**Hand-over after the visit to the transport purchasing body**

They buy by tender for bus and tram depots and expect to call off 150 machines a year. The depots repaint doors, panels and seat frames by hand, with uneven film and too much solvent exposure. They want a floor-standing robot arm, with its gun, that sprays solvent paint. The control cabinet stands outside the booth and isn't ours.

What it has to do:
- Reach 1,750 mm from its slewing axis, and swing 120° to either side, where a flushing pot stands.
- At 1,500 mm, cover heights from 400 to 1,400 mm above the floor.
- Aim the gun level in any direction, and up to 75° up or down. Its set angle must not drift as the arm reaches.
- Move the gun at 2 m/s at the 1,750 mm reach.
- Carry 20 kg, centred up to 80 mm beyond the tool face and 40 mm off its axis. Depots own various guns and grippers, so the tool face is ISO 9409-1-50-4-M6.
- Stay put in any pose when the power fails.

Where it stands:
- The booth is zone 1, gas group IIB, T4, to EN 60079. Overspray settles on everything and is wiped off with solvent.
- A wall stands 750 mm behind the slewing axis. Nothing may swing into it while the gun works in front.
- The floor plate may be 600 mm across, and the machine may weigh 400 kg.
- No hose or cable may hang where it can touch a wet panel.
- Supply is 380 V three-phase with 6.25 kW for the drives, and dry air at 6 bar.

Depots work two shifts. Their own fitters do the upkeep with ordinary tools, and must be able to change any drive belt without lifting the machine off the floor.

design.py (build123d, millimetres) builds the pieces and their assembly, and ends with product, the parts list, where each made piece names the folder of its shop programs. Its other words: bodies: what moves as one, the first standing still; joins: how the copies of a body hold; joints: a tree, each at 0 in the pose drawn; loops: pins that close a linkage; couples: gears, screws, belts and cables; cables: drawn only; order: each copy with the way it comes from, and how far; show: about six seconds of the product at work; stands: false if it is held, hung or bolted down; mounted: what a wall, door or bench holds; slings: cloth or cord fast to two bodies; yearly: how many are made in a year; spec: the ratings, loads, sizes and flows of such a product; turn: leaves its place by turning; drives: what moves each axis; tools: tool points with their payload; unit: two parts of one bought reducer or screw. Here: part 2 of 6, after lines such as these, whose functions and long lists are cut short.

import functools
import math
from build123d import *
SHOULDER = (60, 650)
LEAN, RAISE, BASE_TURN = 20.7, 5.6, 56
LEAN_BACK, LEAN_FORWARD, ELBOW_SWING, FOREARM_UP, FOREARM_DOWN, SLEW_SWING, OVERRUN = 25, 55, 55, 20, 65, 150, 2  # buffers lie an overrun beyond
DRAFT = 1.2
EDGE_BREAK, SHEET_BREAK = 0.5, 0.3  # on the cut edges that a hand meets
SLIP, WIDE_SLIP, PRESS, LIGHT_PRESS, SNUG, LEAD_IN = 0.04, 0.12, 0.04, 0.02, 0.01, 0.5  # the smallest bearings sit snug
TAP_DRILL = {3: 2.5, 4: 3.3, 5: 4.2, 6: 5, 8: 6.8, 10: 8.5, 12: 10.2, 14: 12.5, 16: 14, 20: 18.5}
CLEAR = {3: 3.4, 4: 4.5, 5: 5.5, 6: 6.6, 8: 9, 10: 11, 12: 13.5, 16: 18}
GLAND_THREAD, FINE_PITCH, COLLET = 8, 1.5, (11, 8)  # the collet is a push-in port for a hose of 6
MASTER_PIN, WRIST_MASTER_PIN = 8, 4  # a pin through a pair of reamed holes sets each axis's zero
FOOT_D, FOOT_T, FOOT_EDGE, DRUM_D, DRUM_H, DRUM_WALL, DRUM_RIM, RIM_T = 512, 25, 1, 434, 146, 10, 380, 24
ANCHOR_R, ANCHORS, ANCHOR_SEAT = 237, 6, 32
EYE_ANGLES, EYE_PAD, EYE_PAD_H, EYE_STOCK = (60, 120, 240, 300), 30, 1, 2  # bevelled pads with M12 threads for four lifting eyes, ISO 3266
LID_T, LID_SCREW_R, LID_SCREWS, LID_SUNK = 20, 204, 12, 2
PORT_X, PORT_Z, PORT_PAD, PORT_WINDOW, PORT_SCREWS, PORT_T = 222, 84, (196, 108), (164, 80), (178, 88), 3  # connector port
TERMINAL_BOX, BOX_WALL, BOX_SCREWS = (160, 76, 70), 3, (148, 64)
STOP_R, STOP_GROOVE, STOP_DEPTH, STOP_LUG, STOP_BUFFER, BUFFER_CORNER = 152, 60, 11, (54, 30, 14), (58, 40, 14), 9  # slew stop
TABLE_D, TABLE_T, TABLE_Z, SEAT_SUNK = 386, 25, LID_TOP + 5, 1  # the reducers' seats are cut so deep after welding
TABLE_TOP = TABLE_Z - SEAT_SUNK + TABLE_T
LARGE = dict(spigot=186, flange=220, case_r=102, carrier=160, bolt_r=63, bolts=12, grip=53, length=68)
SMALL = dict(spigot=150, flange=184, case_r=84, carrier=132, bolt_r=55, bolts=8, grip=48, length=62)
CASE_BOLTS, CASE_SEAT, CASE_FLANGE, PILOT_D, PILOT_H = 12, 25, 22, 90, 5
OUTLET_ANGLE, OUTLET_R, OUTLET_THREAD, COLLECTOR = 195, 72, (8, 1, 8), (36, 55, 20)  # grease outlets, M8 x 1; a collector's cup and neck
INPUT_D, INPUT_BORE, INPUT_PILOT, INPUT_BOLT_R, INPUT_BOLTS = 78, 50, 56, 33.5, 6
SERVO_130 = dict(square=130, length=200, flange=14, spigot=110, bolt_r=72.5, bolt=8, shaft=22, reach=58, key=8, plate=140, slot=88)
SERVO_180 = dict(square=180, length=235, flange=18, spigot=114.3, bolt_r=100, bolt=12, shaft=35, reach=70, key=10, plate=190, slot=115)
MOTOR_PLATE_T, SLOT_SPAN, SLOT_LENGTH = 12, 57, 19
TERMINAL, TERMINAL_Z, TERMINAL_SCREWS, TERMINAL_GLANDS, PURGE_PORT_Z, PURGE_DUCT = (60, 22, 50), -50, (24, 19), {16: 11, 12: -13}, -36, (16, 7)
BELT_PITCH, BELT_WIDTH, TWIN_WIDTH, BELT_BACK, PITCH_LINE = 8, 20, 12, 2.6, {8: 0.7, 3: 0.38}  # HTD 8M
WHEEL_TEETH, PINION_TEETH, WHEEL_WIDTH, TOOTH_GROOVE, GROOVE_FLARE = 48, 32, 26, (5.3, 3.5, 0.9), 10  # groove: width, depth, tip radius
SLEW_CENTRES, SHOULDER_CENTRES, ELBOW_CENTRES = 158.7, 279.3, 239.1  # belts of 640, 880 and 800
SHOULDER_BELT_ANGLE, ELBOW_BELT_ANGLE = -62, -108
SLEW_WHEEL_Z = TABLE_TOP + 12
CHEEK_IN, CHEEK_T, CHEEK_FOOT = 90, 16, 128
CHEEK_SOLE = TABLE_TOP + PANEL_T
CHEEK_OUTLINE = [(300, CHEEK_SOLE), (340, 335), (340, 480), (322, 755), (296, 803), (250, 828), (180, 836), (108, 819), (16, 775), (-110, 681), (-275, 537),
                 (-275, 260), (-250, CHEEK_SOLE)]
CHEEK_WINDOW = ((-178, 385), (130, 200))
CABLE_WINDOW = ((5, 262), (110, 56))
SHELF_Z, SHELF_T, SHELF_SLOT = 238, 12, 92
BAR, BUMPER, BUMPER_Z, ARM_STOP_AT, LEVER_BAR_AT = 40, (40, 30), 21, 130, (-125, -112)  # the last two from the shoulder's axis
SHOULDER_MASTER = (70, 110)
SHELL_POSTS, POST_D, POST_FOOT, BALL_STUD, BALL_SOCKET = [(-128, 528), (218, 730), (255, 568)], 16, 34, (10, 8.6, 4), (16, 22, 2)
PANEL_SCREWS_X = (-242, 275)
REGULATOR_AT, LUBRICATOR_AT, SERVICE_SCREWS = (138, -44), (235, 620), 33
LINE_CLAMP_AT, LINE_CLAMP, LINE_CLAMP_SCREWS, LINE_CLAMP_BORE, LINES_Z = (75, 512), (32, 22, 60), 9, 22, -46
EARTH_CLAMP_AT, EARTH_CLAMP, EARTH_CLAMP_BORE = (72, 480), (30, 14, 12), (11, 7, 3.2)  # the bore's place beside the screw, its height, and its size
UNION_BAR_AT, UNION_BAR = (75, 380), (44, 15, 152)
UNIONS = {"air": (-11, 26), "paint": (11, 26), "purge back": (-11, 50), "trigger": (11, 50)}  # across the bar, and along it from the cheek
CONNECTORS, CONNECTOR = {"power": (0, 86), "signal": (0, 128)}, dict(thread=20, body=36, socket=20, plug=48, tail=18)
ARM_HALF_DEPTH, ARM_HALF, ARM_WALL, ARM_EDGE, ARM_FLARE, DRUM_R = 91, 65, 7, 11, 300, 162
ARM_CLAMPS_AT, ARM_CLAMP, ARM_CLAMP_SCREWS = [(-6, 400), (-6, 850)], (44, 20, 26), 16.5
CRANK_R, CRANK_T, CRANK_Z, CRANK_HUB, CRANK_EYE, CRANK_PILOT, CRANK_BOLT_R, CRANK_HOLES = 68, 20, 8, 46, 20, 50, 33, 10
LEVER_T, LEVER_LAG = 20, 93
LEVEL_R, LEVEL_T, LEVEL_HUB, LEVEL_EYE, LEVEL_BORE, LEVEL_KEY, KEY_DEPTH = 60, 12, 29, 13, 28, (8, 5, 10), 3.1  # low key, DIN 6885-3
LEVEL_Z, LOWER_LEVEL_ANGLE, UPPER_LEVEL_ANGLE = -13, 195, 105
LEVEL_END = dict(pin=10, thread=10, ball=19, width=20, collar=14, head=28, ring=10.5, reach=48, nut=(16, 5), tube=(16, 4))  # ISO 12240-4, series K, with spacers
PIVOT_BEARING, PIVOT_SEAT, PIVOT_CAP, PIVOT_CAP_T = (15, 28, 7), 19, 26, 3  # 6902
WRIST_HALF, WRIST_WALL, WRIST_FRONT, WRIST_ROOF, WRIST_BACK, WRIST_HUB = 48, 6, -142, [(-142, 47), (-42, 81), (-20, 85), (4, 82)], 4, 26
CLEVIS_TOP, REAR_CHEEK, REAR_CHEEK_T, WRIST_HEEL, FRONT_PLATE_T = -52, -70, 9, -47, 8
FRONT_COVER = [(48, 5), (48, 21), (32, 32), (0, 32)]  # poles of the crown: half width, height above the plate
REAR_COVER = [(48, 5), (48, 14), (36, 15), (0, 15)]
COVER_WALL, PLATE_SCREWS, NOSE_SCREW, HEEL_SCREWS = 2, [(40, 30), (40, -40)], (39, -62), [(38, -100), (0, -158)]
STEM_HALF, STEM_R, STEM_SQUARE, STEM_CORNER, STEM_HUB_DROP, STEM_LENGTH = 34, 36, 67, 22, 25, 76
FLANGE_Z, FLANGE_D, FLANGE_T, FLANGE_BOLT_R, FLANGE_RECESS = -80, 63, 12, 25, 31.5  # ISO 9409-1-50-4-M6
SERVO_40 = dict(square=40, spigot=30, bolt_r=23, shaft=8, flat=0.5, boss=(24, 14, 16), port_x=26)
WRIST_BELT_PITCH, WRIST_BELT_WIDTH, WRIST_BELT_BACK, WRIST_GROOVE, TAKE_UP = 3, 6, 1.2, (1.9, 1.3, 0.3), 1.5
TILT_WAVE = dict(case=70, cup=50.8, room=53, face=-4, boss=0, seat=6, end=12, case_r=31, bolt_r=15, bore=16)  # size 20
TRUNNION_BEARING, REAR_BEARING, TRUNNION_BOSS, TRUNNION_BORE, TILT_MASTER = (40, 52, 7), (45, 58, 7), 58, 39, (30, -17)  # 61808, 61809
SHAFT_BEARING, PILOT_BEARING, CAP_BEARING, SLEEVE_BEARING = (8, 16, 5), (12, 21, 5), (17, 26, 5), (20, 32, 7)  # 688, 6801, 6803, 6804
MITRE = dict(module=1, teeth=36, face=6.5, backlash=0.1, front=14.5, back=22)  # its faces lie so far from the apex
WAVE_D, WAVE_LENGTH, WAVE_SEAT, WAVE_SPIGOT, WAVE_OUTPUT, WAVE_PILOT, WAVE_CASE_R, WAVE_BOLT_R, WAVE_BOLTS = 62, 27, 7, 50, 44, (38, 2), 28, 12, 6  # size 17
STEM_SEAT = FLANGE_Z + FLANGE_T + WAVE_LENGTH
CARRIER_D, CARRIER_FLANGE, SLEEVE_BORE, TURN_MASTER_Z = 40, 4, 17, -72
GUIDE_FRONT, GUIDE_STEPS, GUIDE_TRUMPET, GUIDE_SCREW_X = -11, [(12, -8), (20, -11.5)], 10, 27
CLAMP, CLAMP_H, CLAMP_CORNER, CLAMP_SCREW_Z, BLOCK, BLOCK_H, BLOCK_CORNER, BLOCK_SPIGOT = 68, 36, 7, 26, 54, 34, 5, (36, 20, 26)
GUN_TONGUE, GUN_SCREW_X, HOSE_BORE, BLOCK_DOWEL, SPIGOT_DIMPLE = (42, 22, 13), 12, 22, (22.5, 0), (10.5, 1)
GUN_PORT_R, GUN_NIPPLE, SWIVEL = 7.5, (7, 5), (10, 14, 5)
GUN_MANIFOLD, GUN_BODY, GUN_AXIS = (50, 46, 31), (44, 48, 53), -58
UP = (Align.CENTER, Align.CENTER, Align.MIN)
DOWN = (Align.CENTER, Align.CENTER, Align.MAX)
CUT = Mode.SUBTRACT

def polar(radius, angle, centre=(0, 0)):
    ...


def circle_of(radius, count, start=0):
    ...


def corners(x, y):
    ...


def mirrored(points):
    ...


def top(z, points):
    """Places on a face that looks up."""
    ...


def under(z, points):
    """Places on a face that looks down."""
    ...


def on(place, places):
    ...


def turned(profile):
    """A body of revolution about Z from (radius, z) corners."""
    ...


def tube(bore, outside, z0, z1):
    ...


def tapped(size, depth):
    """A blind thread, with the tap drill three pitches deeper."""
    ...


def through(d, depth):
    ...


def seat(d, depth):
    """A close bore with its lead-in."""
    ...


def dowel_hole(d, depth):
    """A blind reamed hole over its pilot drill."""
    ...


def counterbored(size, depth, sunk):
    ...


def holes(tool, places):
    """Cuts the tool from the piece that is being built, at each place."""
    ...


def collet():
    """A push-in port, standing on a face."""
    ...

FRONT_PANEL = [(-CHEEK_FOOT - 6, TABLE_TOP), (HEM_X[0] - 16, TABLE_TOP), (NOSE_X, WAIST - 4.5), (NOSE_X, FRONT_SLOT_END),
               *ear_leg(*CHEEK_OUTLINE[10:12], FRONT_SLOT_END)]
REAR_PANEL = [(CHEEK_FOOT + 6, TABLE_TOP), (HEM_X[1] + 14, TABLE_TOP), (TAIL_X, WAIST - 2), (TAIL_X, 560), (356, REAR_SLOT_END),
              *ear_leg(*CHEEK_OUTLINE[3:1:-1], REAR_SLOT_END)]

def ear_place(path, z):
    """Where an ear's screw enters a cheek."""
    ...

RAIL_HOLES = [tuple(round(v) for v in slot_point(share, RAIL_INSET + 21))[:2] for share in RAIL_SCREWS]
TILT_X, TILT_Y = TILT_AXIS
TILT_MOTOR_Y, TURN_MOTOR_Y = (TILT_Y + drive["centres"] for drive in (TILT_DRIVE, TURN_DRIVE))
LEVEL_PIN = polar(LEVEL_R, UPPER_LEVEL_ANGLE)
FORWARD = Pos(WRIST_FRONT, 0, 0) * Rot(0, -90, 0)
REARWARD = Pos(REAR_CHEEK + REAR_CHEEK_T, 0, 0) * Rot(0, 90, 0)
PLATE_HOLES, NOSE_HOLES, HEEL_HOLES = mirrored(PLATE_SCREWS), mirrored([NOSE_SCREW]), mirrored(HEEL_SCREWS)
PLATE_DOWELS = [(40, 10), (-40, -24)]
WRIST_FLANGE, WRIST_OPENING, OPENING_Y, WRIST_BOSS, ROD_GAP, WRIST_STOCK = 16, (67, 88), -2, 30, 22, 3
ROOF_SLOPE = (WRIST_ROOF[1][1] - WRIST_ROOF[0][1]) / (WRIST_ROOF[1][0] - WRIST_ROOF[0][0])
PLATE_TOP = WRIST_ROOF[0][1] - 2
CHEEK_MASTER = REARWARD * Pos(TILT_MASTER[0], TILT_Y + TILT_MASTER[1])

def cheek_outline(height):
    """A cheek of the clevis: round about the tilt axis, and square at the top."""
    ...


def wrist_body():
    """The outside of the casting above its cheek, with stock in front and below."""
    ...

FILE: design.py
@functools.cache
def wrist_room():
    """The cored inside: open to the front for both servos, and to the back for the rod and the cables."""
    front, inner, floor = WRIST_FRONT + WRIST_FLANGE, WRIST_HALF - WRIST_WALL, CLEVIS_TOP + WRIST_WALL
    roof = lambda x: WRIST_ROOF[0][1] + (x - WRIST_FRONT) * ROOF_SLOPE - WRIST_WALL - 1
    heel = REAR_CHEEK + REAR_CHEEK_T
    with BuildPart() as room:
        with BuildSketch() as cavity:
            Polygon((front, floor), (heel, floor), (heel, CLEVIS_TOP - 8), (40, CLEVIS_TOP - 8), (40, 76), (-8, 40), (-36, 40), (-36, roof(-42)),
                    (-42, roof(-42)), (front, roof(front)), align=None)
            fillet(cavity.vertices().filter_by_position(Axis.X, front - 1, front + 1), 5)
            fillet(cavity.vertices().sort_by_distance((-8, 40))[0], 20)
        extrude(amount=inner, both=True)
        fillet([e for k in (0, -1) for e in room.faces().sort_by(Axis.Z)[k].edges() if e.center().X < -40 and e.center().Y > floor - 1 and e.length > 7], 3)
        with BuildSketch():
            Polygon((-40, 36), (40, 36), (40, 100), (-24, 100), (-24, 76), (-40, 73), align=None)
        extrude(amount=ROD_GAP / 2, both=True)
        with BuildSketch(Plane(FORWARD * Pos(0, OPENING_Y, 0))):
            RectangleRounded(*WRIST_OPENING, 5)
        extrude(amount=WRIST_FLANGE + 8, both=True)
        with Locations((0, 0, WRIST_BOSS + 6), (0, 0, -WRIST_HALF)):
            Cylinder(WRIST_HUB - 6, WRIST_HALF - WRIST_BOSS - 6, align=UP, mode=CUT)
    return room.part


def make_wrist_housing():
    with BuildPart() as housing:
        add(wrist_body())
        with Locations((WRIST_FRONT, CLEVIS_TOP, 0)):
            Box(200, 200, 200, align=(Align.MIN, Align.MIN, Align.CENTER), mode=Mode.INTERSECT)
        with BuildSketch(Plane(REARWARD)):
            add(cheek_outline(CLEVIS_TOP + WRIST_WALL))
        extrude(amount=-REAR_CHEEK_T)
        add(wrist_room(), mode=CUT)
        sides = top(WRIST_HALF, [(0, 0)]) + under(-WRIST_HALF, [(0, 0)])
        holes(seat(PIVOT_BEARING[1] - LIGHT_PRESS, PIVOT_BEARING[2]), sides)
        holes(through(PIVOT_BEARING[1] - 4, WRIST_HALF), sides)
        holes(dowel_hole(LEVEL_END["pin"], WRIST_HALF + 32), under(-WRIST_HALF, [LEVEL_PIN]))
        holes(tapped(5, 10), [FORWARD * p for p in top(0, PLATE_HOLES)])
        holes(dowel_hole(4, 9), [FORWARD * p for p in top(0, PLATE_DOWELS)])
        holes(seat(REAR_BEARING[1] - LIGHT_PRESS, REAR_BEARING[2] - 1), on(REARWARD, under(-REAR_CHEEK_T, [(0, TILT_Y)])))
        holes(seat(REAR_BEARING[1] - 4, REAR_CHEEK_T), [REARWARD * Pos(0, TILT_Y)])
        holes(through(WRIST_MASTER_PIN, REAR_CHEEK_T), [CHEEK_MASTER])
        holes(through(4, REAR_CHEEK_T), [REARWARD * p for p in top(0, HEEL_HOLES)])
        holes(through(7, REAR_CHEEK_T), [REARWARD * p for p in top(0, NOSE_HOLES)])  # for the driver
    return housing.part


WAVE_CASE_HOLES = circle_of(WAVE_CASE_R, WAVE_BOLTS, 30)
WAVE_OUTPUT_HOLES = circle_of(WAVE_BOLT_R, WAVE_BOLTS)
TILT_GEAR_HOLES = circle_of(TILT_WAVE["case_r"], 8, 22.5)
SERVO_40_HOLES = circle_of(SERVO_40["bolt_r"], 4, 45)
TILT_GEAR_TAPS = top(TILT_WAVE["seat"], [(x, y + TILT_Y) for x, y in TILT_GEAR_HOLES])
WRIST_MOTORS = [(0, TILT_MOTOR_Y), (0, TURN_MOTOR_Y)]
MOTOR_SLOTS = [(x, y + motor_y) for _, motor_y in WRIST_MOTORS for x, y in SERVO_40_HOLES]
BOSS_END = TILT_WAVE["face"] - TRUNNION_BEARING[2]


def take_up_slot(width, depth):
    """Lets a wrist motor slide to tension its belt."""
    with BuildPart(mode=Mode.PRIVATE) as slot:
        with BuildSketch():
            SlotCenterToCenter(2 * TAKE_UP, width, rotation=90)
        extrude(amount=-depth)
    return slot.part


def make_front_cheek():
    with BuildPart() as cheek:
        extrude(cheek_outline(PLATE_TOP), FRONT_PLATE_T)
        with Locations((0, TILT_Y)):  # reaches into the stem with the trunnion's bearing, which leaves room for the reducer
            add(tube(0, TRUNNION_BOSS, BOSS_END, 0))
        holes(seat(TRUNNION_BEARING[1] - LIGHT_PRESS, TRUNNION_BEARING[2]), under(BOSS_END, [(0, TILT_Y)]))
        holes(through(TRUNNION_BEARING[1] - 4, -BOSS_END), under(BOSS_END, [(0, TILT_Y)]))
        holes(seat(TILT_WAVE["case"], FRONT_PLATE_T - TILT_WAVE["seat"]), top(FRONT_PLATE_T, [(0, TILT_Y)]))
        holes(through(TILT_WAVE["room"], FRONT_PLATE_T - TILT_WAVE["face"] - 2), top(FRONT_PLATE_T, [(0, TILT_Y)]))
        holes(through(3, TILT_WAVE["seat"]), TILT_GEAR_TAPS)
        holes(take_up_slot(SERVO_40["spigot"], FRONT_PLATE_T), under(0, WRIST_MOTORS))
        holes(take_up_slot(CLEAR[4], FRONT_PLATE_T), under(0, MOTOR_SLOTS))
        holes(through(CLEAR[5], FRONT_PLATE_T), under(0, PLATE_HOLES))
        holes(through(4, FRONT_PLATE_T), under(0, PLATE_DOWELS))
        holes(through(CLEAR[3], FRONT_PLATE_T), under(0, NOSE_HOLES))
    return cheek.part


def crowned(rows, height, wall=0):
    """A crowned cover for a cheek, straight above the tilt axis and domed below it."""
    points = [(half - wall * half / WRIST_HALF, rise - wall * (rise - rows[0][1]) / (rows[-1][1] - rows[0][1])) for half, rise in rows]
    with BuildPart(mode=Mode.PRIVATE) as cover:
        with BuildSketch(Plane.XZ) as half:
            with BuildLine():
                Bezier(*points)
                Polyline(points[-1], (0, 0), (points[0][0], 0), points[0])
            make_face()
        revolve(axis=Axis.Z, revolution_arc=-180)
        extrude(half.sketch + mirror(half.sketch, Plane.YZ, mode=Mode.PRIVATE), height - TILT_Y, dir=(0, 1, 0))
    return cover.part.moved(Pos(0, TILT_Y, 0))


# Both covers are of metal, and are earthed by their screws on bare seats
COVER_ROOF, HEEL_TOP = Plane(origin=(0, PLATE_TOP, 0), z_dir=(0, 1, ROOF_SLOPE)), CLEVIS_TOP - 0.5


def front_cover_room():
    with BuildPart() as room:
        add(crowned(FRONT_COVER, PLATE_TOP, COVER_WALL))
        split(bisect_by=COVER_ROOF.offset(-COVER_WALL), keep=Keep.BOTTOM)
        with BuildSketch():  # screw bosses
            with Locations(*mirrored([(NOSE_SCREW[0] + 5, NOSE_SCREW[1])])):
                SlotCenterToCenter(10, 8)
        extrude(amount=FRONT_COVER[-1][1], mode=CUT)
    return room.part


def front_cover_casting():
    with BuildPart() as cover:
        add(crowned(FRONT_COVER, PLATE_TOP + 1))
        split(bisect_by=COVER_ROOF, keep=Keep.BOTTOM)
        add(front_cover_room(), mode=CUT)
    return cover.part


def make_front_cover():
    with BuildPart() as cover:
        add(front_cover_casting())
        holes(tapped(3, 9), under(0, NOSE_HOLES))
    return cover.part


def rear_cover_room():
    with BuildPart() as room:
        add(crowned(REAR_COVER, HEEL_TOP, COVER_WALL))
        with BuildSketch():  # screw bosses
            for (x, y), outward in zip(HEEL_HOLES, (0, 180, -90)):
                with Locations(polar(10, outward, (x, y))):
                    SlotCenterToCenter(20, 13, rotation=outward)
        extrude(amount=REAR_COVER[-1][1], mode=CUT)
    return room.part


def rear_cover_casting():
    with BuildPart() as cover:
        add(crowned(REAR_COVER, HEEL_TOP))
        add(rear_cover_room(), mode=CUT)
    return cover.part


def make_rear_cover():
    with BuildPart() as cover:
        add(rear_cover_casting())
        holes(counterbored(4, REAR_COVER[-1][1], 7), top(REAR_COVER[-1][1], HEEL_HOLES))
    return cover.part


# The stem is drawn upright about the point where the tilt and turn axes cross, X along the tilt axis
TRUNNION_HOLES = circle_of(TILT_WAVE["bolt_r"], 6)
CHEEK_FACE = TILT_X - WRIST_FRONT
FRONT_END, REAR_END = CHEEK_FACE + TILT_WAVE["face"], STEM_HALF + 1 + REAR_BEARING[2]
FRONT_SHOULDER, PILOT_DEPTH, TRUNNION_RECESS, TRUNNION_SHOULDER = FRONT_END - TRUNNION_BEARING[2], 3, TRUNNION_BOSS + 2, 3
TRUNNION_FACES = [Rot(0, 90 * side, 0) * Pos(0, 0, end) * Rot(0, 0, 90) for side, end in ((-1, FRONT_END), (1, REAR_END))]
PINION_FLOOR = TRUNNION_FACES[1] * Pos(0, 0, -REAR_END - MITRE["back"])
CARRIER_SEAT, GEAR_ROOM = STEM_SEAT + CARRIER_FLANGE, CARRIER_D + 1
STEM_MASTERS = [Pos(STEM_HALF, *TILT_MASTER) * Rot(0, 90, 0), Pos(0, STEM_SQUARE / 2, TURN_MASTER_Z) * Rot(-90, 0, 0)]
GUIDE_SCREW = Pos(GUIDE_SCREW_X, STEM_R, 0) * Rot(-90, 0, 0)


def make_stem():
    with BuildPart() as stem:
        with BuildSketch(Plane.YZ):
            Circle(STEM_R)
            with Locations((0, -STEM_HUB_DROP)):  # the hub is squared off where the neck's corners meet it
                Rectangle(2 * STEM_R, STEM_R, align=(Align.CENTER, Align.MAX), mode=CUT)
                Rectangle(2 * STEM_R, STEM_HUB_DROP, align=(Align.CENTER, Align.MIN))
        extrude(amount=STEM_HALF, both=True)
        with BuildSketch(Plane.XY.offset(-STEM_HUB_DROP)):
            RectangleRounded(STEM_SQUARE, STEM_SQUARE, STEM_CORNER)
        extrude(amount=STEM_HUB_DROP - STEM_LENGTH)
        # Trunnions: the front one lies in a recess and takes the tilt reducer's flexspline, the rear one the hoses
        holes(through(TRUNNION_RECESS, STEM_HALF - FRONT_SHOULDER + 1), [TRUNNION_FACES[0] * Pos(0, 0, STEM_HALF - FRONT_END)])
        for face, (bore, _, width) in zip(TRUNNION_FACES, (TRUNNION_BEARING, REAR_BEARING)):
            journal, shoulder = (bore - 0.01) / 2, (bore + TRUNNION_SHOULDER) / 2
            with Locations(face):
                add(turned([(0, 0), (journal, 0, LEAD_IN), (journal, -width), (shoulder, -width), (shoulder, -width - 1), (0, -width - 1)]))
        holes(seat(PILOT_BEARING[1] - SNUG, PILOT_DEPTH), TRUNNION_FACES[:1])
        holes(through(SHAFT_BEARING[1] - 2, FRONT_END), TRUNNION_FACES[:1])
        holes(through(5, FRONT_END - MITRE["back"]), on(TRUNNION_FACES[0], top(0, TRUNNION_HOLES)))
        holes(seat(TRUNNION_BORE, REAR_END + MITRE["back"]), TRUNNION_FACES[1:])
        holes(through(SHAFT_BEARING[1] - SNUG, SHAFT_BEARING[2]), [PINION_FLOOR])
        # Stepped bore for flange, reducer and mitre gear
        holes(seat(FLANGE_D + 0.8, FLANGE_Z + FLANGE_T + WAVE_SEAT + STEM_LENGTH), under(-STEM_LENGTH, [(0, 0)]))
        for d, end in ((WAVE_D, CARRIER_SEAT), (GEAR_ROOM, 0)):
            holes(through(d, end + STEM_LENGTH), under(-STEM_LENGTH, [(0, 0)]))
        holes(tapped(3, 7), under(CARRIER_SEAT, WAVE_CASE_HOLES))
        holes(through(4, STEM_R), [GUIDE_SCREW])
        holes(dowel_hole(WRIST_MASTER_PIN, 7), STEM_MASTERS[:1])
        holes(through(WRIST_MASTER_PIN, 5), STEM_MASTERS[1:])
    return stem.part


# ---------------------------------------------------------------- Gun and its clamp, drawn from the tool flange down
FLANGE_HOLES, FLANGE_DOWEL = circle_of(FLANGE_BOLT_R, 4, 45), polar(FLANGE_BOLT_R, 0)
CLAMP_SCREWS = [Rot(0, 0, turn) * Pos(0, -CLAMP / 2, -CLAMP_SCREW_Z) * Rot(90, 0, 0) for turn in (0, -90)]
BLOCK_SCREWS = [Pos(x, -BLOCK / 2, 7 - BLOCK_H) * Rot(90, 0, 0) for x in (-GUN_SCREW_X, GUN_SCREW_X)]
CLAMP_PILOT = 3
BLOCK_DIMPLES = [Pos(0, 0, CLAMP_H) * p * Pos(0, 0, (BLOCK_SPIGOT[0] - CLAMP) / 2) for p in CLAMP_SCREWS]
GUN_PORTS = dict(zip(("trigger", "air", "paint"), circle_of(GUN_PORT_R, 3)))
POCKET_FLOOR, POCKET_LEAD = GUN_TONGUE[2] + 1 - BLOCK_H, 1


def chamfered_square(side, corner):
    with BuildSketch(mode=Mode.PRIVATE) as square:
        Rectangle(side, side)
        chamfer(square.vertices(), corner)
    return square.sketch


def make_gun_clamp():
    with BuildPart() as clamp:
        extrude(chamfered_square(CLAMP, CLAMP_CORNER), -CLAMP_H)
        pilot = (FLANGE_RECESS - SLIP) / 2
        add(turned([(0, 0), (pilot, 0), (pilot, CLAMP_PILOT, LEAD_IN), (0, CLAMP_PILOT)]))  # ISO 9409-1-50-4-M6
        holes(counterbored(6, CLAMP_H, 24), under(-CLAMP_H, FLANGE_HOLES))
        holes(dowel_hole(6, 9), top(0, [FLANGE_DOWEL]))
        holes(seat(BLOCK_SPIGOT[0], BLOCK_SPIGOT[1] + 1), under(-CLAMP_H, [(0, 0)]))
        holes(dowel_hole(4, 8), under(-CLAMP_H, [BLOCK_DOWEL]))
        holes(through(HOSE_BORE, CLAMP_H + CLAMP_PILOT), top(CLAMP_PILOT, [(0, 0)]))
        holes(through(10, CLAMP / 2), CLAMP_SCREWS)
    return clamp.part


def make_gun_block():
    with BuildPart() as block:
        extrude(chamfered_square(BLOCK, BLOCK_CORNER), -BLOCK_H)
        # A ring round the hose fittings; the clamp's screws seat in its dimples at 6 N m, and a pin keeps the gun's aim
        spigot, height, room = (BLOCK_SPIGOT[0] - SLIP) / 2, BLOCK_SPIGOT[1], BLOCK_SPIGOT[2] / 2
        add(turned([(room, 0), (spigot, 0), (spigot, height, LEAD_IN), (room, height)]))
        holes(through(*SPIGOT_DIMPLE), BLOCK_DIMPLES)
        holes(dowel_hole(4, 9), top(0, [BLOCK_DOWEL]))
        with BuildSketch(Plane.XY.offset(-BLOCK_H)):  # for the gun's tongue
            RectangleRounded(GUN_TONGUE[0] + 0.2, GUN_TONGUE[1] + 0.2, 5.5)
        extrude(amount=GUN_TONGUE[2] + 1, mode=CUT)
        chamfer(block.faces().sort_by(Axis.Z)[0].inner_wires()[0].edges(), POCKET_LEAD)
        # A passage from each fitting to a nipple of the gun; the three let the gun in one way only
        holes(tapped(6, SWIVEL[2] + 2), top(0, GUN_PORTS.values()))
        holes(through(TAP_DRILL[6], BLOCK_H), top(0, GUN_PORTS.values()))
        holes(seat(GUN_NIPPLE[0], GUN_NIPPLE[1]), under(POCKET_FLOOR, GUN_PORTS.values()))
        holes(through(6, BLOCK / 2), BLOCK_SCREWS)
    return block.part


GUN_BARREL = Pos(0, 0, GUN_AXIS) * Rot(90, 0, 0)
GUN_NOSE = GUN_BODY[1] / 2


def make_spray_gun():
    with BuildPart() as gun:
        for (across, along, height), z in ((GUN_MANIFOLD, 0), (GUN_BODY, -GUN_MANIFOLD[2])):
            with BuildSketch(Plane.XY.offset(z)):
                RectangleRounded(across, along, 3)
            extrude(amount=-height)
        with BuildSketch():
            RectangleRounded(*GUN_TONGUE[:2], 6)
        extrude(amount=GUN_TONGUE[2])
        with Locations(GUN_BARREL):  # needle cap behind; fluid nozzle and air cap in front
            add(turned([(0, -56), (21, -56, 3), (21, -33), (18, -33), (18, -GUN_NOSE), (17, -GUN_NOSE), (17, GUN_NOSE + 19), (20, GUN_NOSE + 19),
                        (20, GUN_NOSE + 28), (13, GUN_NOSE + 35), (5, GUN_NOSE + 38), (2.5, GUN_NOSE + 45), (0, GUN_NOSE + 45)]))
        with Locations(*[GUN_BARREL * Pos(side * 13, 0, GUN_NOSE + 28) for side in (-1, 1)]):  # horns of the air cap
            Cone(6, 3, 15, align=UP)
        with Locations(*top(GUN_TONGUE[2], GUN_PORTS.values())):  # nipples with their O-rings
            nipple = (GUN_NIPPLE[0] - WIDE_SLIP) / 2
            add(turned([(2, 0), (nipple, 0), (nipple, GUN_NIPPLE[1], LEAD_IN), (2, GUN_NIPPLE[1])]))
        holes(through(1.4, 45), [GUN_BARREL * Pos(0, 0, GUN_NOSE + 45)])
        holes(through(5, 3), [Pos(-GUN_MANIFOLD[0] / 2, 0, -16) * Rot(0, -90, 0)])
    return gun.part


GUN_PLUG = Pos(0, GUN_MANIFOLD[1] / 2, -9) * Rot(-90, 0, 0)


def make_gun_fitting():
    """The capped return port of the manifold."""
    with BuildPart() as fitting:
        with BuildSketch():
            RegularPolygon(6, 6, major_radius=False)
        extrude(amount=5)
        add(turned([(0, 5), (4.5, 5), (4.5, 12, 1), (0, 12)]))
    return fitting.part


def make_air_cap_ring():
    with BuildPart() as ring:
        add(turned([(17, GUN_NOSE), (21, GUN_NOSE), (21, GUN_NOSE + 5), (24, GUN_NOSE + 5, 1), (24, GUN_NOSE + 19, 1.5), (17, GUN_NOSE + 19)]))
    return ring.part


# ---------------------------------------------------------------- Base
ANCHOR_HOLES = circle_of(ANCHOR_R, ANCHORS, 30)
EYE_HOLES = [polar(ANCHOR_R, angle) for angle in EYE_ANGLES]
LID_HOLES = circle_of(LID_SCREW_R, LID_SCREWS, 0)
PORT = Pos(PORT_X, 0, PORT_Z) * Rot(90, 0, 0) * Rot(0, 90, 0)
PORT_HOLES = corners(PORT_SCREWS[0] / 2, PORT_SCREWS[1] / 2)
FOOT_BORE, PORT_STOCK, PORT_DEPTH = 396, 5, 52
DRUM_R0, FOOT_R, LID_R = DRUM_D / 2, FOOT_D / 2, DRUM_D / 2 - 1
BASE_SKIN = [(FOOT_R, 0, FOOT_EDGE), (FOOT_R - 0.6, FOOT_T, 2), (DRUM_R0 + 1.2, FOOT_T, 4), (LID_R, DRUM_H)]
BASE_ROOM = [(DRUM_RIM / 2, DRUM_H), (DRUM_RIM / 2, DRUM_H - RIM_T), (DRUM_R0 - DRUM_WALL, DRUM_H - RIM_T - 22), (DRUM_R0 - DRUM_WALL, FOOT_T + 14),
             (FOOT_BORE / 2, FOOT_T), (FOOT_BORE / 2, 0)]


def on_drum(angle, z):
    """A place on the drum's drafted wall, looking outward."""
    (r0, z0, _), (r1, z1) = BASE_SKIN[2:]
    return Rot(0, 0, angle) * Pos(r0 + (r1 - r0) * (z - z0) / (z1 - z0), 0, z) * Rot(0, 90 - math.degrees(math.atan2(r0 - r1, z1 - z0)), 0)


HOSE_PORTS = {"paint": on_drum(-49, 55), "air": on_drum(-49, 84), "purge": on_drum(-41, 84), "trigger": on_drum(-41, 55)}


def base_body():
    """The outside of the casting; the pads of the connector port and of the lifting eyes stand on the flange, with stock on their faces."""
    with BuildPart() as base:
        add(turned([(0, 0), *BASE_SKIN, (0, DRUM_H)]))
        with BuildSketch(Plane.XY.offset(FOOT_T - 1)):
            with Locations((PORT_X + PORT_STOCK, 0)):
                Rectangle(48, PORT_PAD[0] + 4, align=(Align.MAX, Align.CENTER))
        extrude(amount=PORT_Z + PORT_PAD[1] / 2 - FOOT_T + 1, taper=DRAFT)
        with Locations(*top(FOOT_T, EYE_HOLES)):
            Cone(EYE_PAD / 2, EYE_PAD / 2 - EYE_PAD_H - EYE_STOCK, EYE_PAD_H + EYE_STOCK, align=UP)
    return base.part


def make_base():
    with BuildPart() as base:
        add(base_body())
        chamfer(base.faces().sort_by(Axis.Z)[-1].edges(), EDGE_BREAK)
        add(turned([(0, 0), (0, DRUM_H), *BASE_ROOM]), mode=CUT)
        with BuildSketch(Plane(PORT)):
            RectangleRounded(*PORT_WINDOW, 8.5)
        extrude(amount=-PORT_DEPTH, mode=CUT)
        with Locations((PORT_X, 0, FOOT_T)):
            Box(2 * PORT_STOCK, 2 * PORT_PAD[0], DRUM_H, align=(Align.MIN, Align.CENTER, Align.MIN), mode=CUT)
        pad = base.faces().filter_by(Plane.YZ).sort_by(SortBy.AREA)[-1]
        chamfer(pad.outer_wire().edges().sort_by(Axis.Z)[1:], EDGE_BREAK)
        chamfer(base.faces().sort_by(Axis.Z)[0].inner_wires().edges(), EDGE_BREAK)
        holes(seat(CLEAR[16], FOOT_T), under(0, ANCHOR_HOLES))
        holes(through(ANCHOR_SEAT, 5), top(FOOT_T + 4, ANCHOR_HOLES))
        holes(seat(12, FOOT_T + EYE_PAD_H), under(0, EYE_HOLES))
        holes(through(EYE_PAD, EYE_STOCK), top(FOOT_T + EYE_PAD_H + EYE_STOCK, EYE_HOLES))
        holes(through(14, DRUM_WALL + 2), HOSE_PORTS.values())
        holes(tapped(8, 14), top(DRUM_H, LID_HOLES))
        holes(dowel_hole(8, 13), top(DRUM_H, LID_DOWELS))
        holes(tapped(5, 9), [PORT * p for p in top(0, PORT_HOLES)])
    return base.part


LID_DOWELS = [polar(LID_SCREW_R, 105), polar(LID_SCREW_R, 255)]
LUG_CONTACTS = [Rot(0, 0, 180 - BASE_TURN + side * (SLEW_SWING + OVERRUN)) for side in (-1, 1)]
SLEW_STOPS = [contact * Pos(STOP_R, side * (STOP_LUG[1] + STOP_BUFFER[1]) / 2) for contact, side in zip(LUG_CONTACTS, (-1, 1))]
SLEW_MASTER_R, SLEW_MASTER_AT = 168, -90  # the turntable's hole and the lid's line up at this slew
LID_MASTER = polar(SLEW_MASTER_R, -BASE_TURN)
BASE_CLIP, CLIP_T, CLIP_WIDTH = dict(at=(0, 116), post=70, tab=28, bore=34), 2, 16  # holds the start of the harness's loop


def case_holes(size):
    return circle_of(size["case_r"], CASE_BOLTS)


def make_base_lid():
    with BuildPart() as lid:
        Cylinder(LID_R, LID_T, align=UP)
        chamfer(lid.edges().filter_by(GeomType.CIRCLE), EDGE_BREAK)
        holes(seat(LARGE["spigot"], LID_T), under(0, [(0, 0)]))
        holes(through(8, LID_T), top(LID_T, case_holes(LARGE) + LID_DOWELS))
        holes(counterbored(8, LID_T, LID_SUNK), top(LID_T, LID_HOLES))
        holes(tapped(6, 10), under(0, [BASE_CLIP["at"]]))
        holes(dowel_hole(MASTER_PIN, 12), top(LID_T, [LID_MASTER]))
        with BuildSketch(Plane.XY.offset(LID_T)):  # way of the turntable's lug, with a pocket for a buffer at each end
            with BuildLine():
                ends = [[(contact * Pos(r, 0)).position for contact in LUG_CONTACTS] for r in (STOP_R - STOP_GROOVE / 2, STOP_R + STOP_GROOVE / 2)]
                for first, last in ends:
                    ThreePointArc(first, polar(first.length, 180 - BASE_TURN), last)
                for inner, outer in zip(*ends):
                    Line(inner, outer)
            make_face()
            reach = STOP_LUG[1] / 2 + STOP_BUFFER[1]
            for contact, side in zip(LUG_CONTACTS, (-1, 1)):
                with Locations(contact * Pos(STOP_R, side * reach / 2)):
                    RectangleRounded(STOP_GROOVE, reach, BUFFER_CORNER)
                with Locations(contact * Pos(STOP_R, side * reach / 4)):
                    Rectangle(STOP_GROOVE, reach / 2)
        extrude(amount=-STOP_DEPTH, mode=CUT)
    return lid.part


POWER_SOCKET, SIGNAL_SOCKET, CELL_HOLDER, PURGE_OUTLET = (-49, 0), (26, -22), (-8, -22), (58, -22)
BOARD, BOARD_AT, BOARD_LIFT = (72, 34), (33, 8), 12
BOARD_HOLES, BOX_HOLES = corners(32, 13), corners(BOX_SCREWS[0] / 2, BOX_SCREWS[1] / 2)
EARTH_STUD = (-13, 22)


def make_connector_plate():
    with BuildPart() as plate:
        with BuildSketch():
            RectangleRounded(PORT_PAD[0] - 4, PORT_PAD[1] - 4, 6)
            for points, d in ((PORT_HOLES + [EARTH_STUD], CLEAR[5]), ([POWER_SOCKET], 40.4), ([SIGNAL_SOCKET, CELL_HOLDER], 20.4), ([PURGE_OUTLET], 12.4),
                              (BOX_HOLES, CLEAR[4]), ([(BOARD_AT[0] + x, BOARD_AT[1] + y) for x, y in BOARD_HOLES], CLEAR[3])):
                with Locations(*points):
                    Circle(d / 2, mode=CUT)
        extrude(amount=PORT_T)
    return plate.part


def make_battery_board():
    # Keeps the absolute encoders counting while the cabinet is off
    with BuildPart() as board:
        with BuildSketch():
            Rectangle(*BOARD)
            with Locations(*BOARD_HOLES):
                Circle(1.6, mode=CUT)
        extrude(amount=1.6)
    return board.part


# ---------------------------------------------------------------- Welded turret frame
TABLE_BOLTS = circle_of(LARGE["bolt_r"], LARGE["bolts"], 15)
REGULATOR_HOLES, LUBRICATOR_HOLES = ([(x + dx, y) for dx in (-SERVICE_SCREWS, SERVICE_SCREWS)] for x, y in (REGULATOR_AT, LUBRICATOR_AT))
TABLE_MASTER = polar(SLEW_MASTER_R, -SLEW_MASTER_AT)
GREASE_PORT, GREASE_OUTLET, TABLE_EARTH, SHELL_EARTH = polar(OUTLET_R, 90), polar(OUTLET_R, -60), (118, 0), (160, 10)
SHOULDER_MOTOR = polar(SHOULDER_CENTRES, SHOULDER_BELT_ANGLE, SHOULDER)
ELBOW_MOTOR = polar(ELBOW_CENTRES, ELBOW_BELT_ANGLE, SHOULDER)


def make_turntable():
    with BuildPart() as table:
        Cylinder(TABLE_D / 2, TABLE_T, align=UP)
        chamfer(table.edges().filter_by(GeomType.CIRCLE), EDGE_BREAK)
        holes(through(LARGE["carrier"] + 4, SEAT_SUNK), under(0, [(0, 0)]))
        holes(seat(PILOT_D, TABLE_T), under(SEAT_SUNK, [(0, 0)]))
        holes(tapped(5, 11), top(TABLE_T, [TABLE_EARTH, SHELL_EARTH]))
        holes(through(CLEAR[10], TABLE_T), top(TABLE_T, TABLE_BOLTS))
        holes(through(MASTER_PIN, TABLE_T), top(TABLE_T, [TABLE_MASTER]))
        holes(through(6, TABLE_T), top(TABLE_T, REGULATOR_HOLES))
        holes(through(CLEAR[10], TABLE_T), top(TABLE_T, [GREASE_PORT, GREASE_OUTLET]))
    return table.part


def make_slew_lug():
    # Welded under the turntable; it runs in the lid's groove
    with BuildPart() as lug:
        Box(*STOP_LUG, align=DOWN)
    return lug.part


def slot_places(servo):
    return corners(SLOT_SPAN, servo["slot"])


def cheek_windows(servo, motor):
    """Middle, size and corner radius of each window of a cheek."""
    square = servo["square"]
    own = [(motor, (square + 4, square + 14), 6), ((motor[0], motor[1] - square / 2 - 8), (TERMINAL[0] + 2 * COLLET[1] + 6, 2 * TERMINAL[1] + 8), 6)]
    other = [(SHOULDER_MOTOR, (SERVO_180["square"] + 8, SERVO_180["square"] + 16), 6)] if servo is SERVO_130 else [(ELBOW_MOTOR,
        (SERVO_130["square"] + 8, SERVO_130["square"] + 16), 6)]
    return own + other + [(at, size, 25) for at, size in (CHEEK_WINDOW, CABLE_WINDOW)]

def cheek_plate(servo, motor):
    with BuildSketch(mode=Mode.PRIVATE) as plate:
        Polygon((-CHEEK_FOOT, CHEEK_SOLE), (-CHEEK_FOOT, TABLE_TOP), (CHEEK_FOOT, TABLE_TOP), (CHEEK_FOOT, CHEEK_SOLE), *CHEEK_OUTLINE, align=None)
        fillet(plate.vertices().filter_by_position(Axis.Y, CHEEK_SOLE + 1, 2000), 60)
        for at, size, radius in cheek_windows(servo, motor):
            with Locations(at):
                RectangleRounded(*size, radius, mode=CUT)
    return plate.sketch


PANEL_TAPS = [Pos(x, CHEEK_SOLE, CHEEK_T / 2) * Rot(90, 0, 0) for x in PANEL_SCREWS_X] + [ear_place(path, CHEEK_T / 2) for path in (FRONT_PANEL, REAR_PANEL)]
LINE_CLAMP_HOLES, UNION_BAR_HOLES = ([(x + side * LINE_CLAMP_SCREWS, y) for side in (-1, 1)] for x, y in (LINE_CLAMP_AT, UNION_BAR_AT))
FRAME_MASTER = (SHOULDER[0] + SHOULDER_MASTER[0], SHOULDER[1] + SHOULDER_MASTER[1])


def cheek_threads(reducer, servo, motor):
    return [(SHOULDER[0] + x, SHOULDER[1] + y) for x, y in case_holes(reducer)] + [(motor[0] + x, motor[1] + y) for x, y in slot_places(servo)]


def cheek(reducer, servo, motor, outer_face, own_holes):
    with BuildPart() as plate:
        extrude(cheek_plate(servo, motor), CHEEK_T)
        holes(through(reducer["flange"] + 2, SEAT_SUNK), [outer_face])
        holes(seat(reducer["spigot"], CHEEK_T), [outer_face * Pos(0, 0, -SEAT_SUNK)])
        holes(through(8, CHEEK_T), top(CHEEK_T, cheek_threads(reducer, servo, motor)))
        for d, points in ((CLEAR[6], RAIL_HOLES), (BALL_SOCKET[0], SHELL_POSTS), *own_holes):
            holes(through(d, CHEEK_T), top(CHEEK_T, points))
        holes(tapped(6, 12), PANEL_TAPS)
    return plate.part


def make_elbow_cheek():
    return cheek(SMALL, SERVO_130, ELBOW_MOTOR, top(CHEEK_T, [SHOULDER])[0], [(6, LUBRICATOR_HOLES), (CLEAR[6], [EARTH_CLAMP_AT])])


def make_shoulder_cheek():
    return cheek(LARGE, SERVO_180, SHOULDER_MOTOR, under(0, [SHOULDER])[0], [(CLEAR[6], LINE_CLAMP_HOLES + UNION_BAR_HOLES), (MASTER_PIN, [FRAME_MASTER])])


SHELF_HALF = SERVO_130["slot"] + 17
SHELF_HOLES = [(y, x) for x, y in slot_places(SERVO_130)]


def make_motor_shelf():
    with BuildPart() as shelf:
        with BuildSketch():
            Rectangle(2 * SHELF_HALF, 2 * CHEEK_IN)
            with Locations((SHELF_HALF, 0)):
                SlotCenterToCenter(2 * SHELF_HALF + 14, SHELF_SLOT, mode=CUT)
        extrude(amount=SHELF_T)
        holes(through(8, SHELF_T), top(SHELF_T, SHELF_HOLES))
    return shelf.part


POST_SCREWS_X = (-12, 12)
BUMPER_SEATS = [Pos(0, BAR / 2, z) * Rot(-90, 0, 0) for z in (-BUMPER_Z, BUMPER_Z)]
LEVER_SEAT = Pos(0, BAR / 2, CRANK_Z + LEVER_T / 2) * Rot(-90, 0, 0)
POST_SCREWS = [Pos(x, -BAR / 2, LEVEL_Z - LEVEL_T / 2) * Rot(90, 0, 0) for x in POST_SCREWS_X]


def make_stop_bar():
    # Ties the cheeks together, and carries the two bumpers that stop the lower arm
    with BuildPart() as bar:
        Box(BAR, BAR, 2 * CHEEK_IN)
        holes(tapped(10, 14), BUMPER_SEATS)
    return bar.part


def make_lever_bar():
    # Carries a bumper for the forearm's stop lever and, at the front, the levelling post
    with BuildPart() as bar:
        Box(BAR, BAR, 2 * CHEEK_IN)
        holes(tapped(10, 14), [LEVER_SEAT])
        holes(through(CLEAR[6], BAR), POST_SCREWS)
    return bar.part


# ---------------------------------------------------------------- Main drives
def servo_holes(servo):
    return circle_of(servo["bolt_r"], 4, 45)


def motor_plate(servo):
    """Slots let the motor slide to tension its belt."""
    with BuildPart() as plate:
        with BuildSketch():
            RectangleRounded(servo["plate"] + 6, 2 * servo["slot"] + 40, 10)
            with Locations(*slot_places(servo)):
                SlotOverall(SLOT_LENGTH, CLEAR[8], rotation=90, mode=CUT)
        extrude(amount=MOTOR_PLATE_T)
        holes(seat(servo["spigot"], MOTOR_PLATE_T), under(0, [(0, 0)]))
        holes(through(servo["bolt"], MOTOR_PLATE_T), under(0, servo_holes(servo)))
    return plate.part


def make_motor_plate_130():
    return motor_plate(SERVO_130)


def make_motor_plate_180():
    return motor_plate(SERVO_180)


def lid_seat(servo):
    """The outer face of a servo's terminal box."""
    return Pos(0, -servo["square"] / 2 - TERMINAL[1], TERMINAL_Z) * Rot(90, 0, 0)


def purge_port(servo, side):
    """One port opens into the terminal box, the other into the duct."""
    return Pos(side * TERMINAL[0] / 2, -servo["square"] / 2 - TERMINAL[1] / 2, PURGE_PORT_Z) * Rot(0, 90 * side, 0)


TERMINAL_HOLES = corners(*TERMINAL_SCREWS)


def servo_case(servo):
    """Shaft toward +Z from the flange face, terminal box on the -Y side. A duct runs from there to the encoder's end, so the purge air sweeps the whole motor."""
    square, length = servo["square"], servo["length"]
    with BuildPart() as case:
        with BuildSketch():
            RectangleRounded(square, square, 8)
        extrude(amount=-servo["flange"])
        extrude(chamfered_square(square, square * 0.3), -length + 45)
        with Locations((0, 0, 45 - length)):
            Cylinder(square * 0.44, 45, align=DOWN)
        add(turned([(0, 0), ((servo["spigot"] - SLIP) / 2, 0), ((servo["spigot"] - SLIP) / 2, 4, LEAD_IN), (0, 4)]))
        with Locations((0, -square / 2 - TERMINAL[1] / 2, TERMINAL_Z)):
            Box(*TERMINAL)
        with Locations((0, -square / 2, TERMINAL_Z)):
            Box(*PURGE_DUCT, length - 45 + TERMINAL_Z, align=(Align.CENTER, Align.MAX, Align.MAX))
        with Locations(purge_port(servo, -1), purge_port(servo, 1)):
            add(collet())
        holes(tapped(4, 9), on(lid_seat(servo), top(0, TERMINAL_HOLES)))
        holes(through(CLEAR[servo["bolt"]], servo["flange"]), top(0, servo_holes(servo)))
        holes(through(servo["shaft"] + 0.1, 64), top(4, [(0, 0)]))
    return case.part


LID_GLANDS = {size: Pos(x, 0, GLAND_THREAD) for size, x in TERMINAL_GLANDS.items()}


def make_terminal_lid():
    """It carries the glands, and comes off with its two cables, whose keyed plugs lie inside the purged box."""
    with BuildPart() as lid:
        with BuildSketch():
            RectangleRounded(TERMINAL[0], TERMINAL[2], 3)
        extrude(amount=GLAND_THREAD)
        holes(through(CLEAR[4], GLAND_THREAD), top(GLAND_THREAD, TERMINAL_HOLES))
        for size, place in LID_GLANDS.items():
            holes(through(size, GLAND_THREAD), [place])
    return lid.part


def servo_shaft(servo):
    radius, key = servo["shaft"] / 2, servo["key"]
    with BuildPart() as shaft:
        add(turned([(0, -59.9), (radius, -59.9), (radius, servo["reach"], LEAD_IN), (0, servo["reach"])]))
        with Locations((0, radius, servo["reach"] / 2 + 5)):
            Box(key, 6, servo["reach"] - 16)
    return shaft.part


def race(radius, play=0):
    """The ring that the rollers of a reducer's bearings sweep, from below."""
    return [(radius, 20 - play), (radius + 3, 20 - play), (radius + 3, 45 + play), (radius, 45 + play)]


def case_outlet(size, angle):
    """The grease outlet, behind the case's flange."""
    return Rot(0, 0, angle) * Pos((size["spigot"] - WIDE_SLIP) / 2 - 0.5, 0, (CASE_SEAT + CASE_FLANGE + size["length"]) / 2) * Rot(0, 90, 0)


CASE_OUTLETS = [case_outlet(LARGE, 180 - OUTLET_ANGLE), case_outlet(SMALL, OUTLET_ANGLE)]


def reducer_case(size, *outlets):
    """The output face is at z = 0, and the input end toward +Z."""
    spigot, bore = (size["spigot"] - WIDE_SLIP) / 2, size["carrier"] / 2 + 0.05
    with BuildPart() as case:
        add(turned([(bore, 5), (spigot, 5, 1), (spigot, CASE_SEAT), (size["flange"] / 2, CASE_SEAT), (size["flange"] / 2, CASE_SEAT + CASE_FLANGE, 1),
                    (spigot, CASE_SEAT + CASE_FLANGE), (spigot, size["length"], 2), (bore, size["length"]), *race(bore, 0.1)[::-1]]))
        holes(through(CLEAR[8], CASE_FLANGE), top(CASE_SEAT + CASE_FLANGE, case_holes(size)))
        for outlet in outlets:
            holes(tube(0, 13, 0, 1), [outlet])
            holes(through(OUTLET_THREAD[0], 14), [outlet])
    return case.part


def carrier(size):
    bore, pilot = INPUT_D / 2 + 0.05, (PILOT_D - SLIP) / 2
    return turned([(bore, -PILOT_H), (pilot, -PILOT_H, LEAD_IN), (pilot, 0), (size["carrier"] / 2, 0, 1), *race(size["carrier"] / 2),
                   (size["carrier"] / 2, size["length"]), (bore, size["length"]), *race(bore, 0.1)[::-1]])


def reducer_output(size):
    with BuildPart() as output:
        add(carrier(size))
        holes(counterbored(10, size["length"], size["length"] - size["grip"]), top(size["length"], circle_of(size["bolt_r"], size["bolts"])))
    return output.part


GUARD_HOLES = circle_of(52, 3)
SLEW_OUTPUT_TAPS = under(0, TABLE_BOLTS), top(LARGE["length"], GUARD_HOLES), under(0, [(GREASE_OUTLET[0], -GREASE_OUTLET[1])])


def make_slew_reducer_output():
    with BuildPart() as output:
        add(carrier(LARGE))
        holes(tapped(10, 20), SLEW_OUTPUT_TAPS[0])
        holes(tapped(5, 13), SLEW_OUTPUT_TAPS[1])
        holes(through(OUTLET_THREAD[0], 14), SLEW_OUTPUT_TAPS[2])
    return output.part


INPUT_HOLES = circle_of(INPUT_BOLT_R, INPUT_BOLTS)


def reducer_input(length, cams):
    """The hollow eccentric shaft, with the face for its pulley at z = 0; its cams begin so far below."""
    pilot = (INPUT_PILOT - SLIP) / 2
    with BuildPart() as shaft:
        add(turned([(INPUT_BORE / 2, -length), (INPUT_D / 2, -length), (INPUT_D / 2, 0), (pilot, 0), (pilot, 4, LEAD_IN), (INPUT_BORE / 2, 4)]))
        add(tube(INPUT_BORE, INPUT_D + 6, -cams - 25, -cams))
        holes(tapped(5, 13), top(0, INPUT_HOLES))
    return shaft.part


def tip_radius(teeth, pitch=BELT_PITCH):
    return round(teeth * pitch / math.pi / 2 - PITCH_LINE[pitch], 2)


@functools.cache
def toothed(teeth, pitch, form, width):
    """A pulley's rim with HTD grooves: a round bottom, flared flanks and rounded tips."""
    tip, radius = tip_radius(teeth, pitch), form[0] / 2
    foot = Vector(polar(radius, 90 + GROOVE_FLARE, (tip - form[1] + radius, 0)))
    mouth = foot + Vector(polar(form[1], GROOVE_FLARE))
    with BuildSketch(mode=Mode.PRIVATE) as groove:
        with BuildLine():
            ThreePointArc(foot, (tip - form[1], 0), (foot.X, -foot.Y))
            Polyline(foot, mouth, (mouth.X, -mouth.Y), (foot.X, -foot.Y))
        make_face()
    with BuildPart(mode=Mode.PRIVATE) as rim:
        with BuildSketch() as section:
            Circle(tip)
            with PolarLocations(0, teeth):
                add(groove.sketch, mode=CUT)
            fillet([v for v in section.vertices() if abs(math.hypot(v.X, v.Y) - tip) < 0.001], form[2])
        extrude(amount=width)
    return rim.part


def make_reducer_pulley():
    with BuildPart() as pulley:
        add(toothed(WHEEL_TEETH, BELT_PITCH, TOOTH_GROOVE, WHEEL_WIDTH))
        holes(seat(INPUT_PILOT, WHEEL_WIDTH), top(WHEEL_WIDTH, [(0, 0)]))
        holes(counterbored(5, WHEEL_WIDTH, 9), top(WHEEL_WIDTH, INPUT_HOLES))
    return pulley.part


PINION_HUB = (60, 14)
PINION_SCREW = Pos(0, PINION_HUB[0] / 2, -2 - PINION_HUB[1] / 2) * Rot(-90, 0, 0)


def motor_pulley(servo):
    """A flanged stock pulley, bored and keywayed, with a set screw over the key."""
    with BuildPart() as pulley:
        add(toothed(PINION_TEETH, BELT_PITCH, TOOTH_GROOVE, WHEEL_WIDTH))
        for z in (-2, WHEEL_WIDTH):
            add(tube(0, 2 * tip_radius(PINION_TEETH) + 8, z, z + 2))
        add(tube(0, PINION_HUB[0], -2 - PINION_HUB[1], -2))
        Cylinder(servo["shaft"] / 2, 80, mode=CUT)
        with Locations((0, servo["shaft"] / 2, 0)):
            Box(servo["key"], 6.6, 80, mode=CUT)
        holes(through(6, PINION_HUB[0] / 2), [PINION_SCREW])
    return pulley.part


def belt(centres, first, second, width, back):
    """A closed belt from a pulley at the origin to one on +X; its teeth are left out"""
    with BuildPart() as band:
        with BuildSketch():
            for grow, mode in ((back, Mode.ADD), (0, CUT)):
                a, b = first + grow, second + grow
                angle = math.degrees(math.acos((a - b) / centres))
                with BuildLine():
                    ThreePointArc(polar(a, angle), (-a, 0), polar(a, -angle))
                    ThreePointArc(polar(b, angle, (centres, 0)), (centres + b, 0), polar(b, -angle, (centres, 0)))
                    for side in (angle, -angle):
                        Line(polar(a, side), polar(b, side, (centres, 0)))
                make_face(mode=mode)
        extrude(amount=width)
    return band.part


def main_belt(centres, width):
    return belt(centres, tip_radius(WHEEL_TEETH), tip_radius(PINION_TEETH), width, BELT_BACK)


GUARD_LENGTH, GUARD_BORE, GUARD_FLANGE = SLEW_WHEEL_Z + WHEEL_WIDTH + 4 - (TABLE_Z - LARGE["length"]), 43, (118, 5)
GUARD_OUTSIDE = [(GUARD_FLANGE[0] / 2, -GUARD_FLANGE[1]), (GUARD_FLANGE[0] / 2, 0), (INPUT_BORE / 2 - 1, 0), (INPUT_BORE / 2 - 1, GUARD_LENGTH)]
GUARD_INSIDE = [(GUARD_BORE / 2, GUARD_LENGTH, 1), (GUARD_BORE / 2, -GUARD_FLANGE[1], 2.5)]


def make_guard_tube():
    # Keeps the harness off the spinning input shaft of the slew reducer
    with BuildPart() as guard:
        add(turned(GUARD_OUTSIDE + GUARD_INSIDE))
        holes(through(CLEAR[5], GUARD_FLANGE[1]), top(0, GUARD_HOLES))
    return guard.part


LINE_CLAMP_TAPS = under(0, mirrored([(LINE_CLAMP_SCREWS, 0)]))


def make_line_clamp():
    # Grips the lines to the wrist before they enter the lower arm
    with BuildPart() as block:
        Box(*LINE_CLAMP, align=UP)
        holes(tapped(6, 11), LINE_CLAMP_TAPS)
        holes(through(LINE_CLAMP_BORE, LINE_CLAMP[1]), [Pos(0, LINE_CLAMP[1] / 2, CHEEK_IN + LINES_Z) * Rot(-90, 0, 0)])
    return block.part


def make_earth_clamp():
    # Grips the lower arm's earth wire below its free loop
    beside, height, bore = EARTH_CLAMP_BORE
    with BuildPart() as block:
        Box(*EARTH_CLAMP, align=UP)
        holes(through(6, EARTH_CLAMP[2]), under(0, [(0, 0)]))
        holes(through(bore, EARTH_CLAMP[1]), [Pos(beside, EARTH_CLAMP[1] / 2, height) * Rot(-90, 0, 0)])
    return block.part


ARM_CLAMP_TAPS, ARM_CLAMP_Z = under(0, mirrored([(ARM_CLAMP_SCREWS, 0)])), ARM_WALL - ARM_HALF


def make_arm_clamp():
    # Two of them carry the lines in the lower arm, clear of both rods
    with BuildPart() as block:
        Box(*ARM_CLAMP, align=UP)
        holes(tapped(5, 11), ARM_CLAMP_TAPS)
        holes(through(LINE_CLAMP_BORE, ARM_CLAMP[1]), [Pos(0, ARM_CLAMP[1] / 2, LINES_Z - ARM_CLAMP_Z) * Rot(-90, 0, 0)])
    return block.part


# The union bar lies flat, with Y along it from the cheek
UNION_TAPS = [Pos(x, 0, UNION_BAR[1] / 2) * Rot(90, 0, 0) for x in (-LINE_CLAMP_SCREWS, LINE_CLAMP_SCREWS)]
UNION_SEATS, CONNECTOR_SEATS = ({name: Pos(*point, UNION_BAR[1]) for name, point in points.items()} for points in (UNIONS, CONNECTORS))


def make_union_bar():
    # Every line from the base to the arm parts here, so that a new slew belt passes over their ends
    width, thickness, length = UNION_BAR
    with BuildPart() as bar:
        with BuildSketch() as outline:
            Rectangle(width, length, align=(Align.CENTER, Align.MIN))
            fillet(outline.vertices().group_by(Axis.Y)[-1], 8)
        extrude(amount=thickness)
        holes(tapped(6, 11), UNION_TAPS)
        holes(through(14, thickness), UNION_SEATS.values())
        holes(through(CONNECTOR["thread"], thickness), CONNECTOR_SEATS.values())
    return bar.part


def make_connector_socket():
    """Screwed into the bar, with its cable potted in its tail."""
    thread, body, tail = CONNECTOR["thread"] / 2, CONNECTOR["body"] / 2, -UNION_BAR[1] - CONNECTOR["tail"]
    return turned([(0, tail), (thread - 2, tail, 1), (thread - 2, -UNION_BAR[1]), (thread, -UNION_BAR[1], LEAD_IN), (thread, 0), (body, 0), (body, 6), (body - 3, 6),
                   (body - 3, CONNECTOR["socket"], LEAD_IN), (0, CONNECTOR["socket"])])


def make_connector_plug():
    """Its locking ring keeps the flame path shut until the contacts have parted."""
    body, start, end = CONNECTOR["body"] / 2, CONNECTOR["socket"], CONNECTOR["socket"] + CONNECTOR["plug"]
    return turned([(0, start), (body - 2.95, start), (body - 2.95, 7), (body, 7), (body, start + 8, 1), (body - 4, start + 8), (body - 4, end - 18, 2), (10, end - 18),
                   (10, end, 2), (0, end)])


# The coupling's entries: the place on its wall, and the gland's size, or none for a purge port
COUPLING_ROWS = (25, 47)
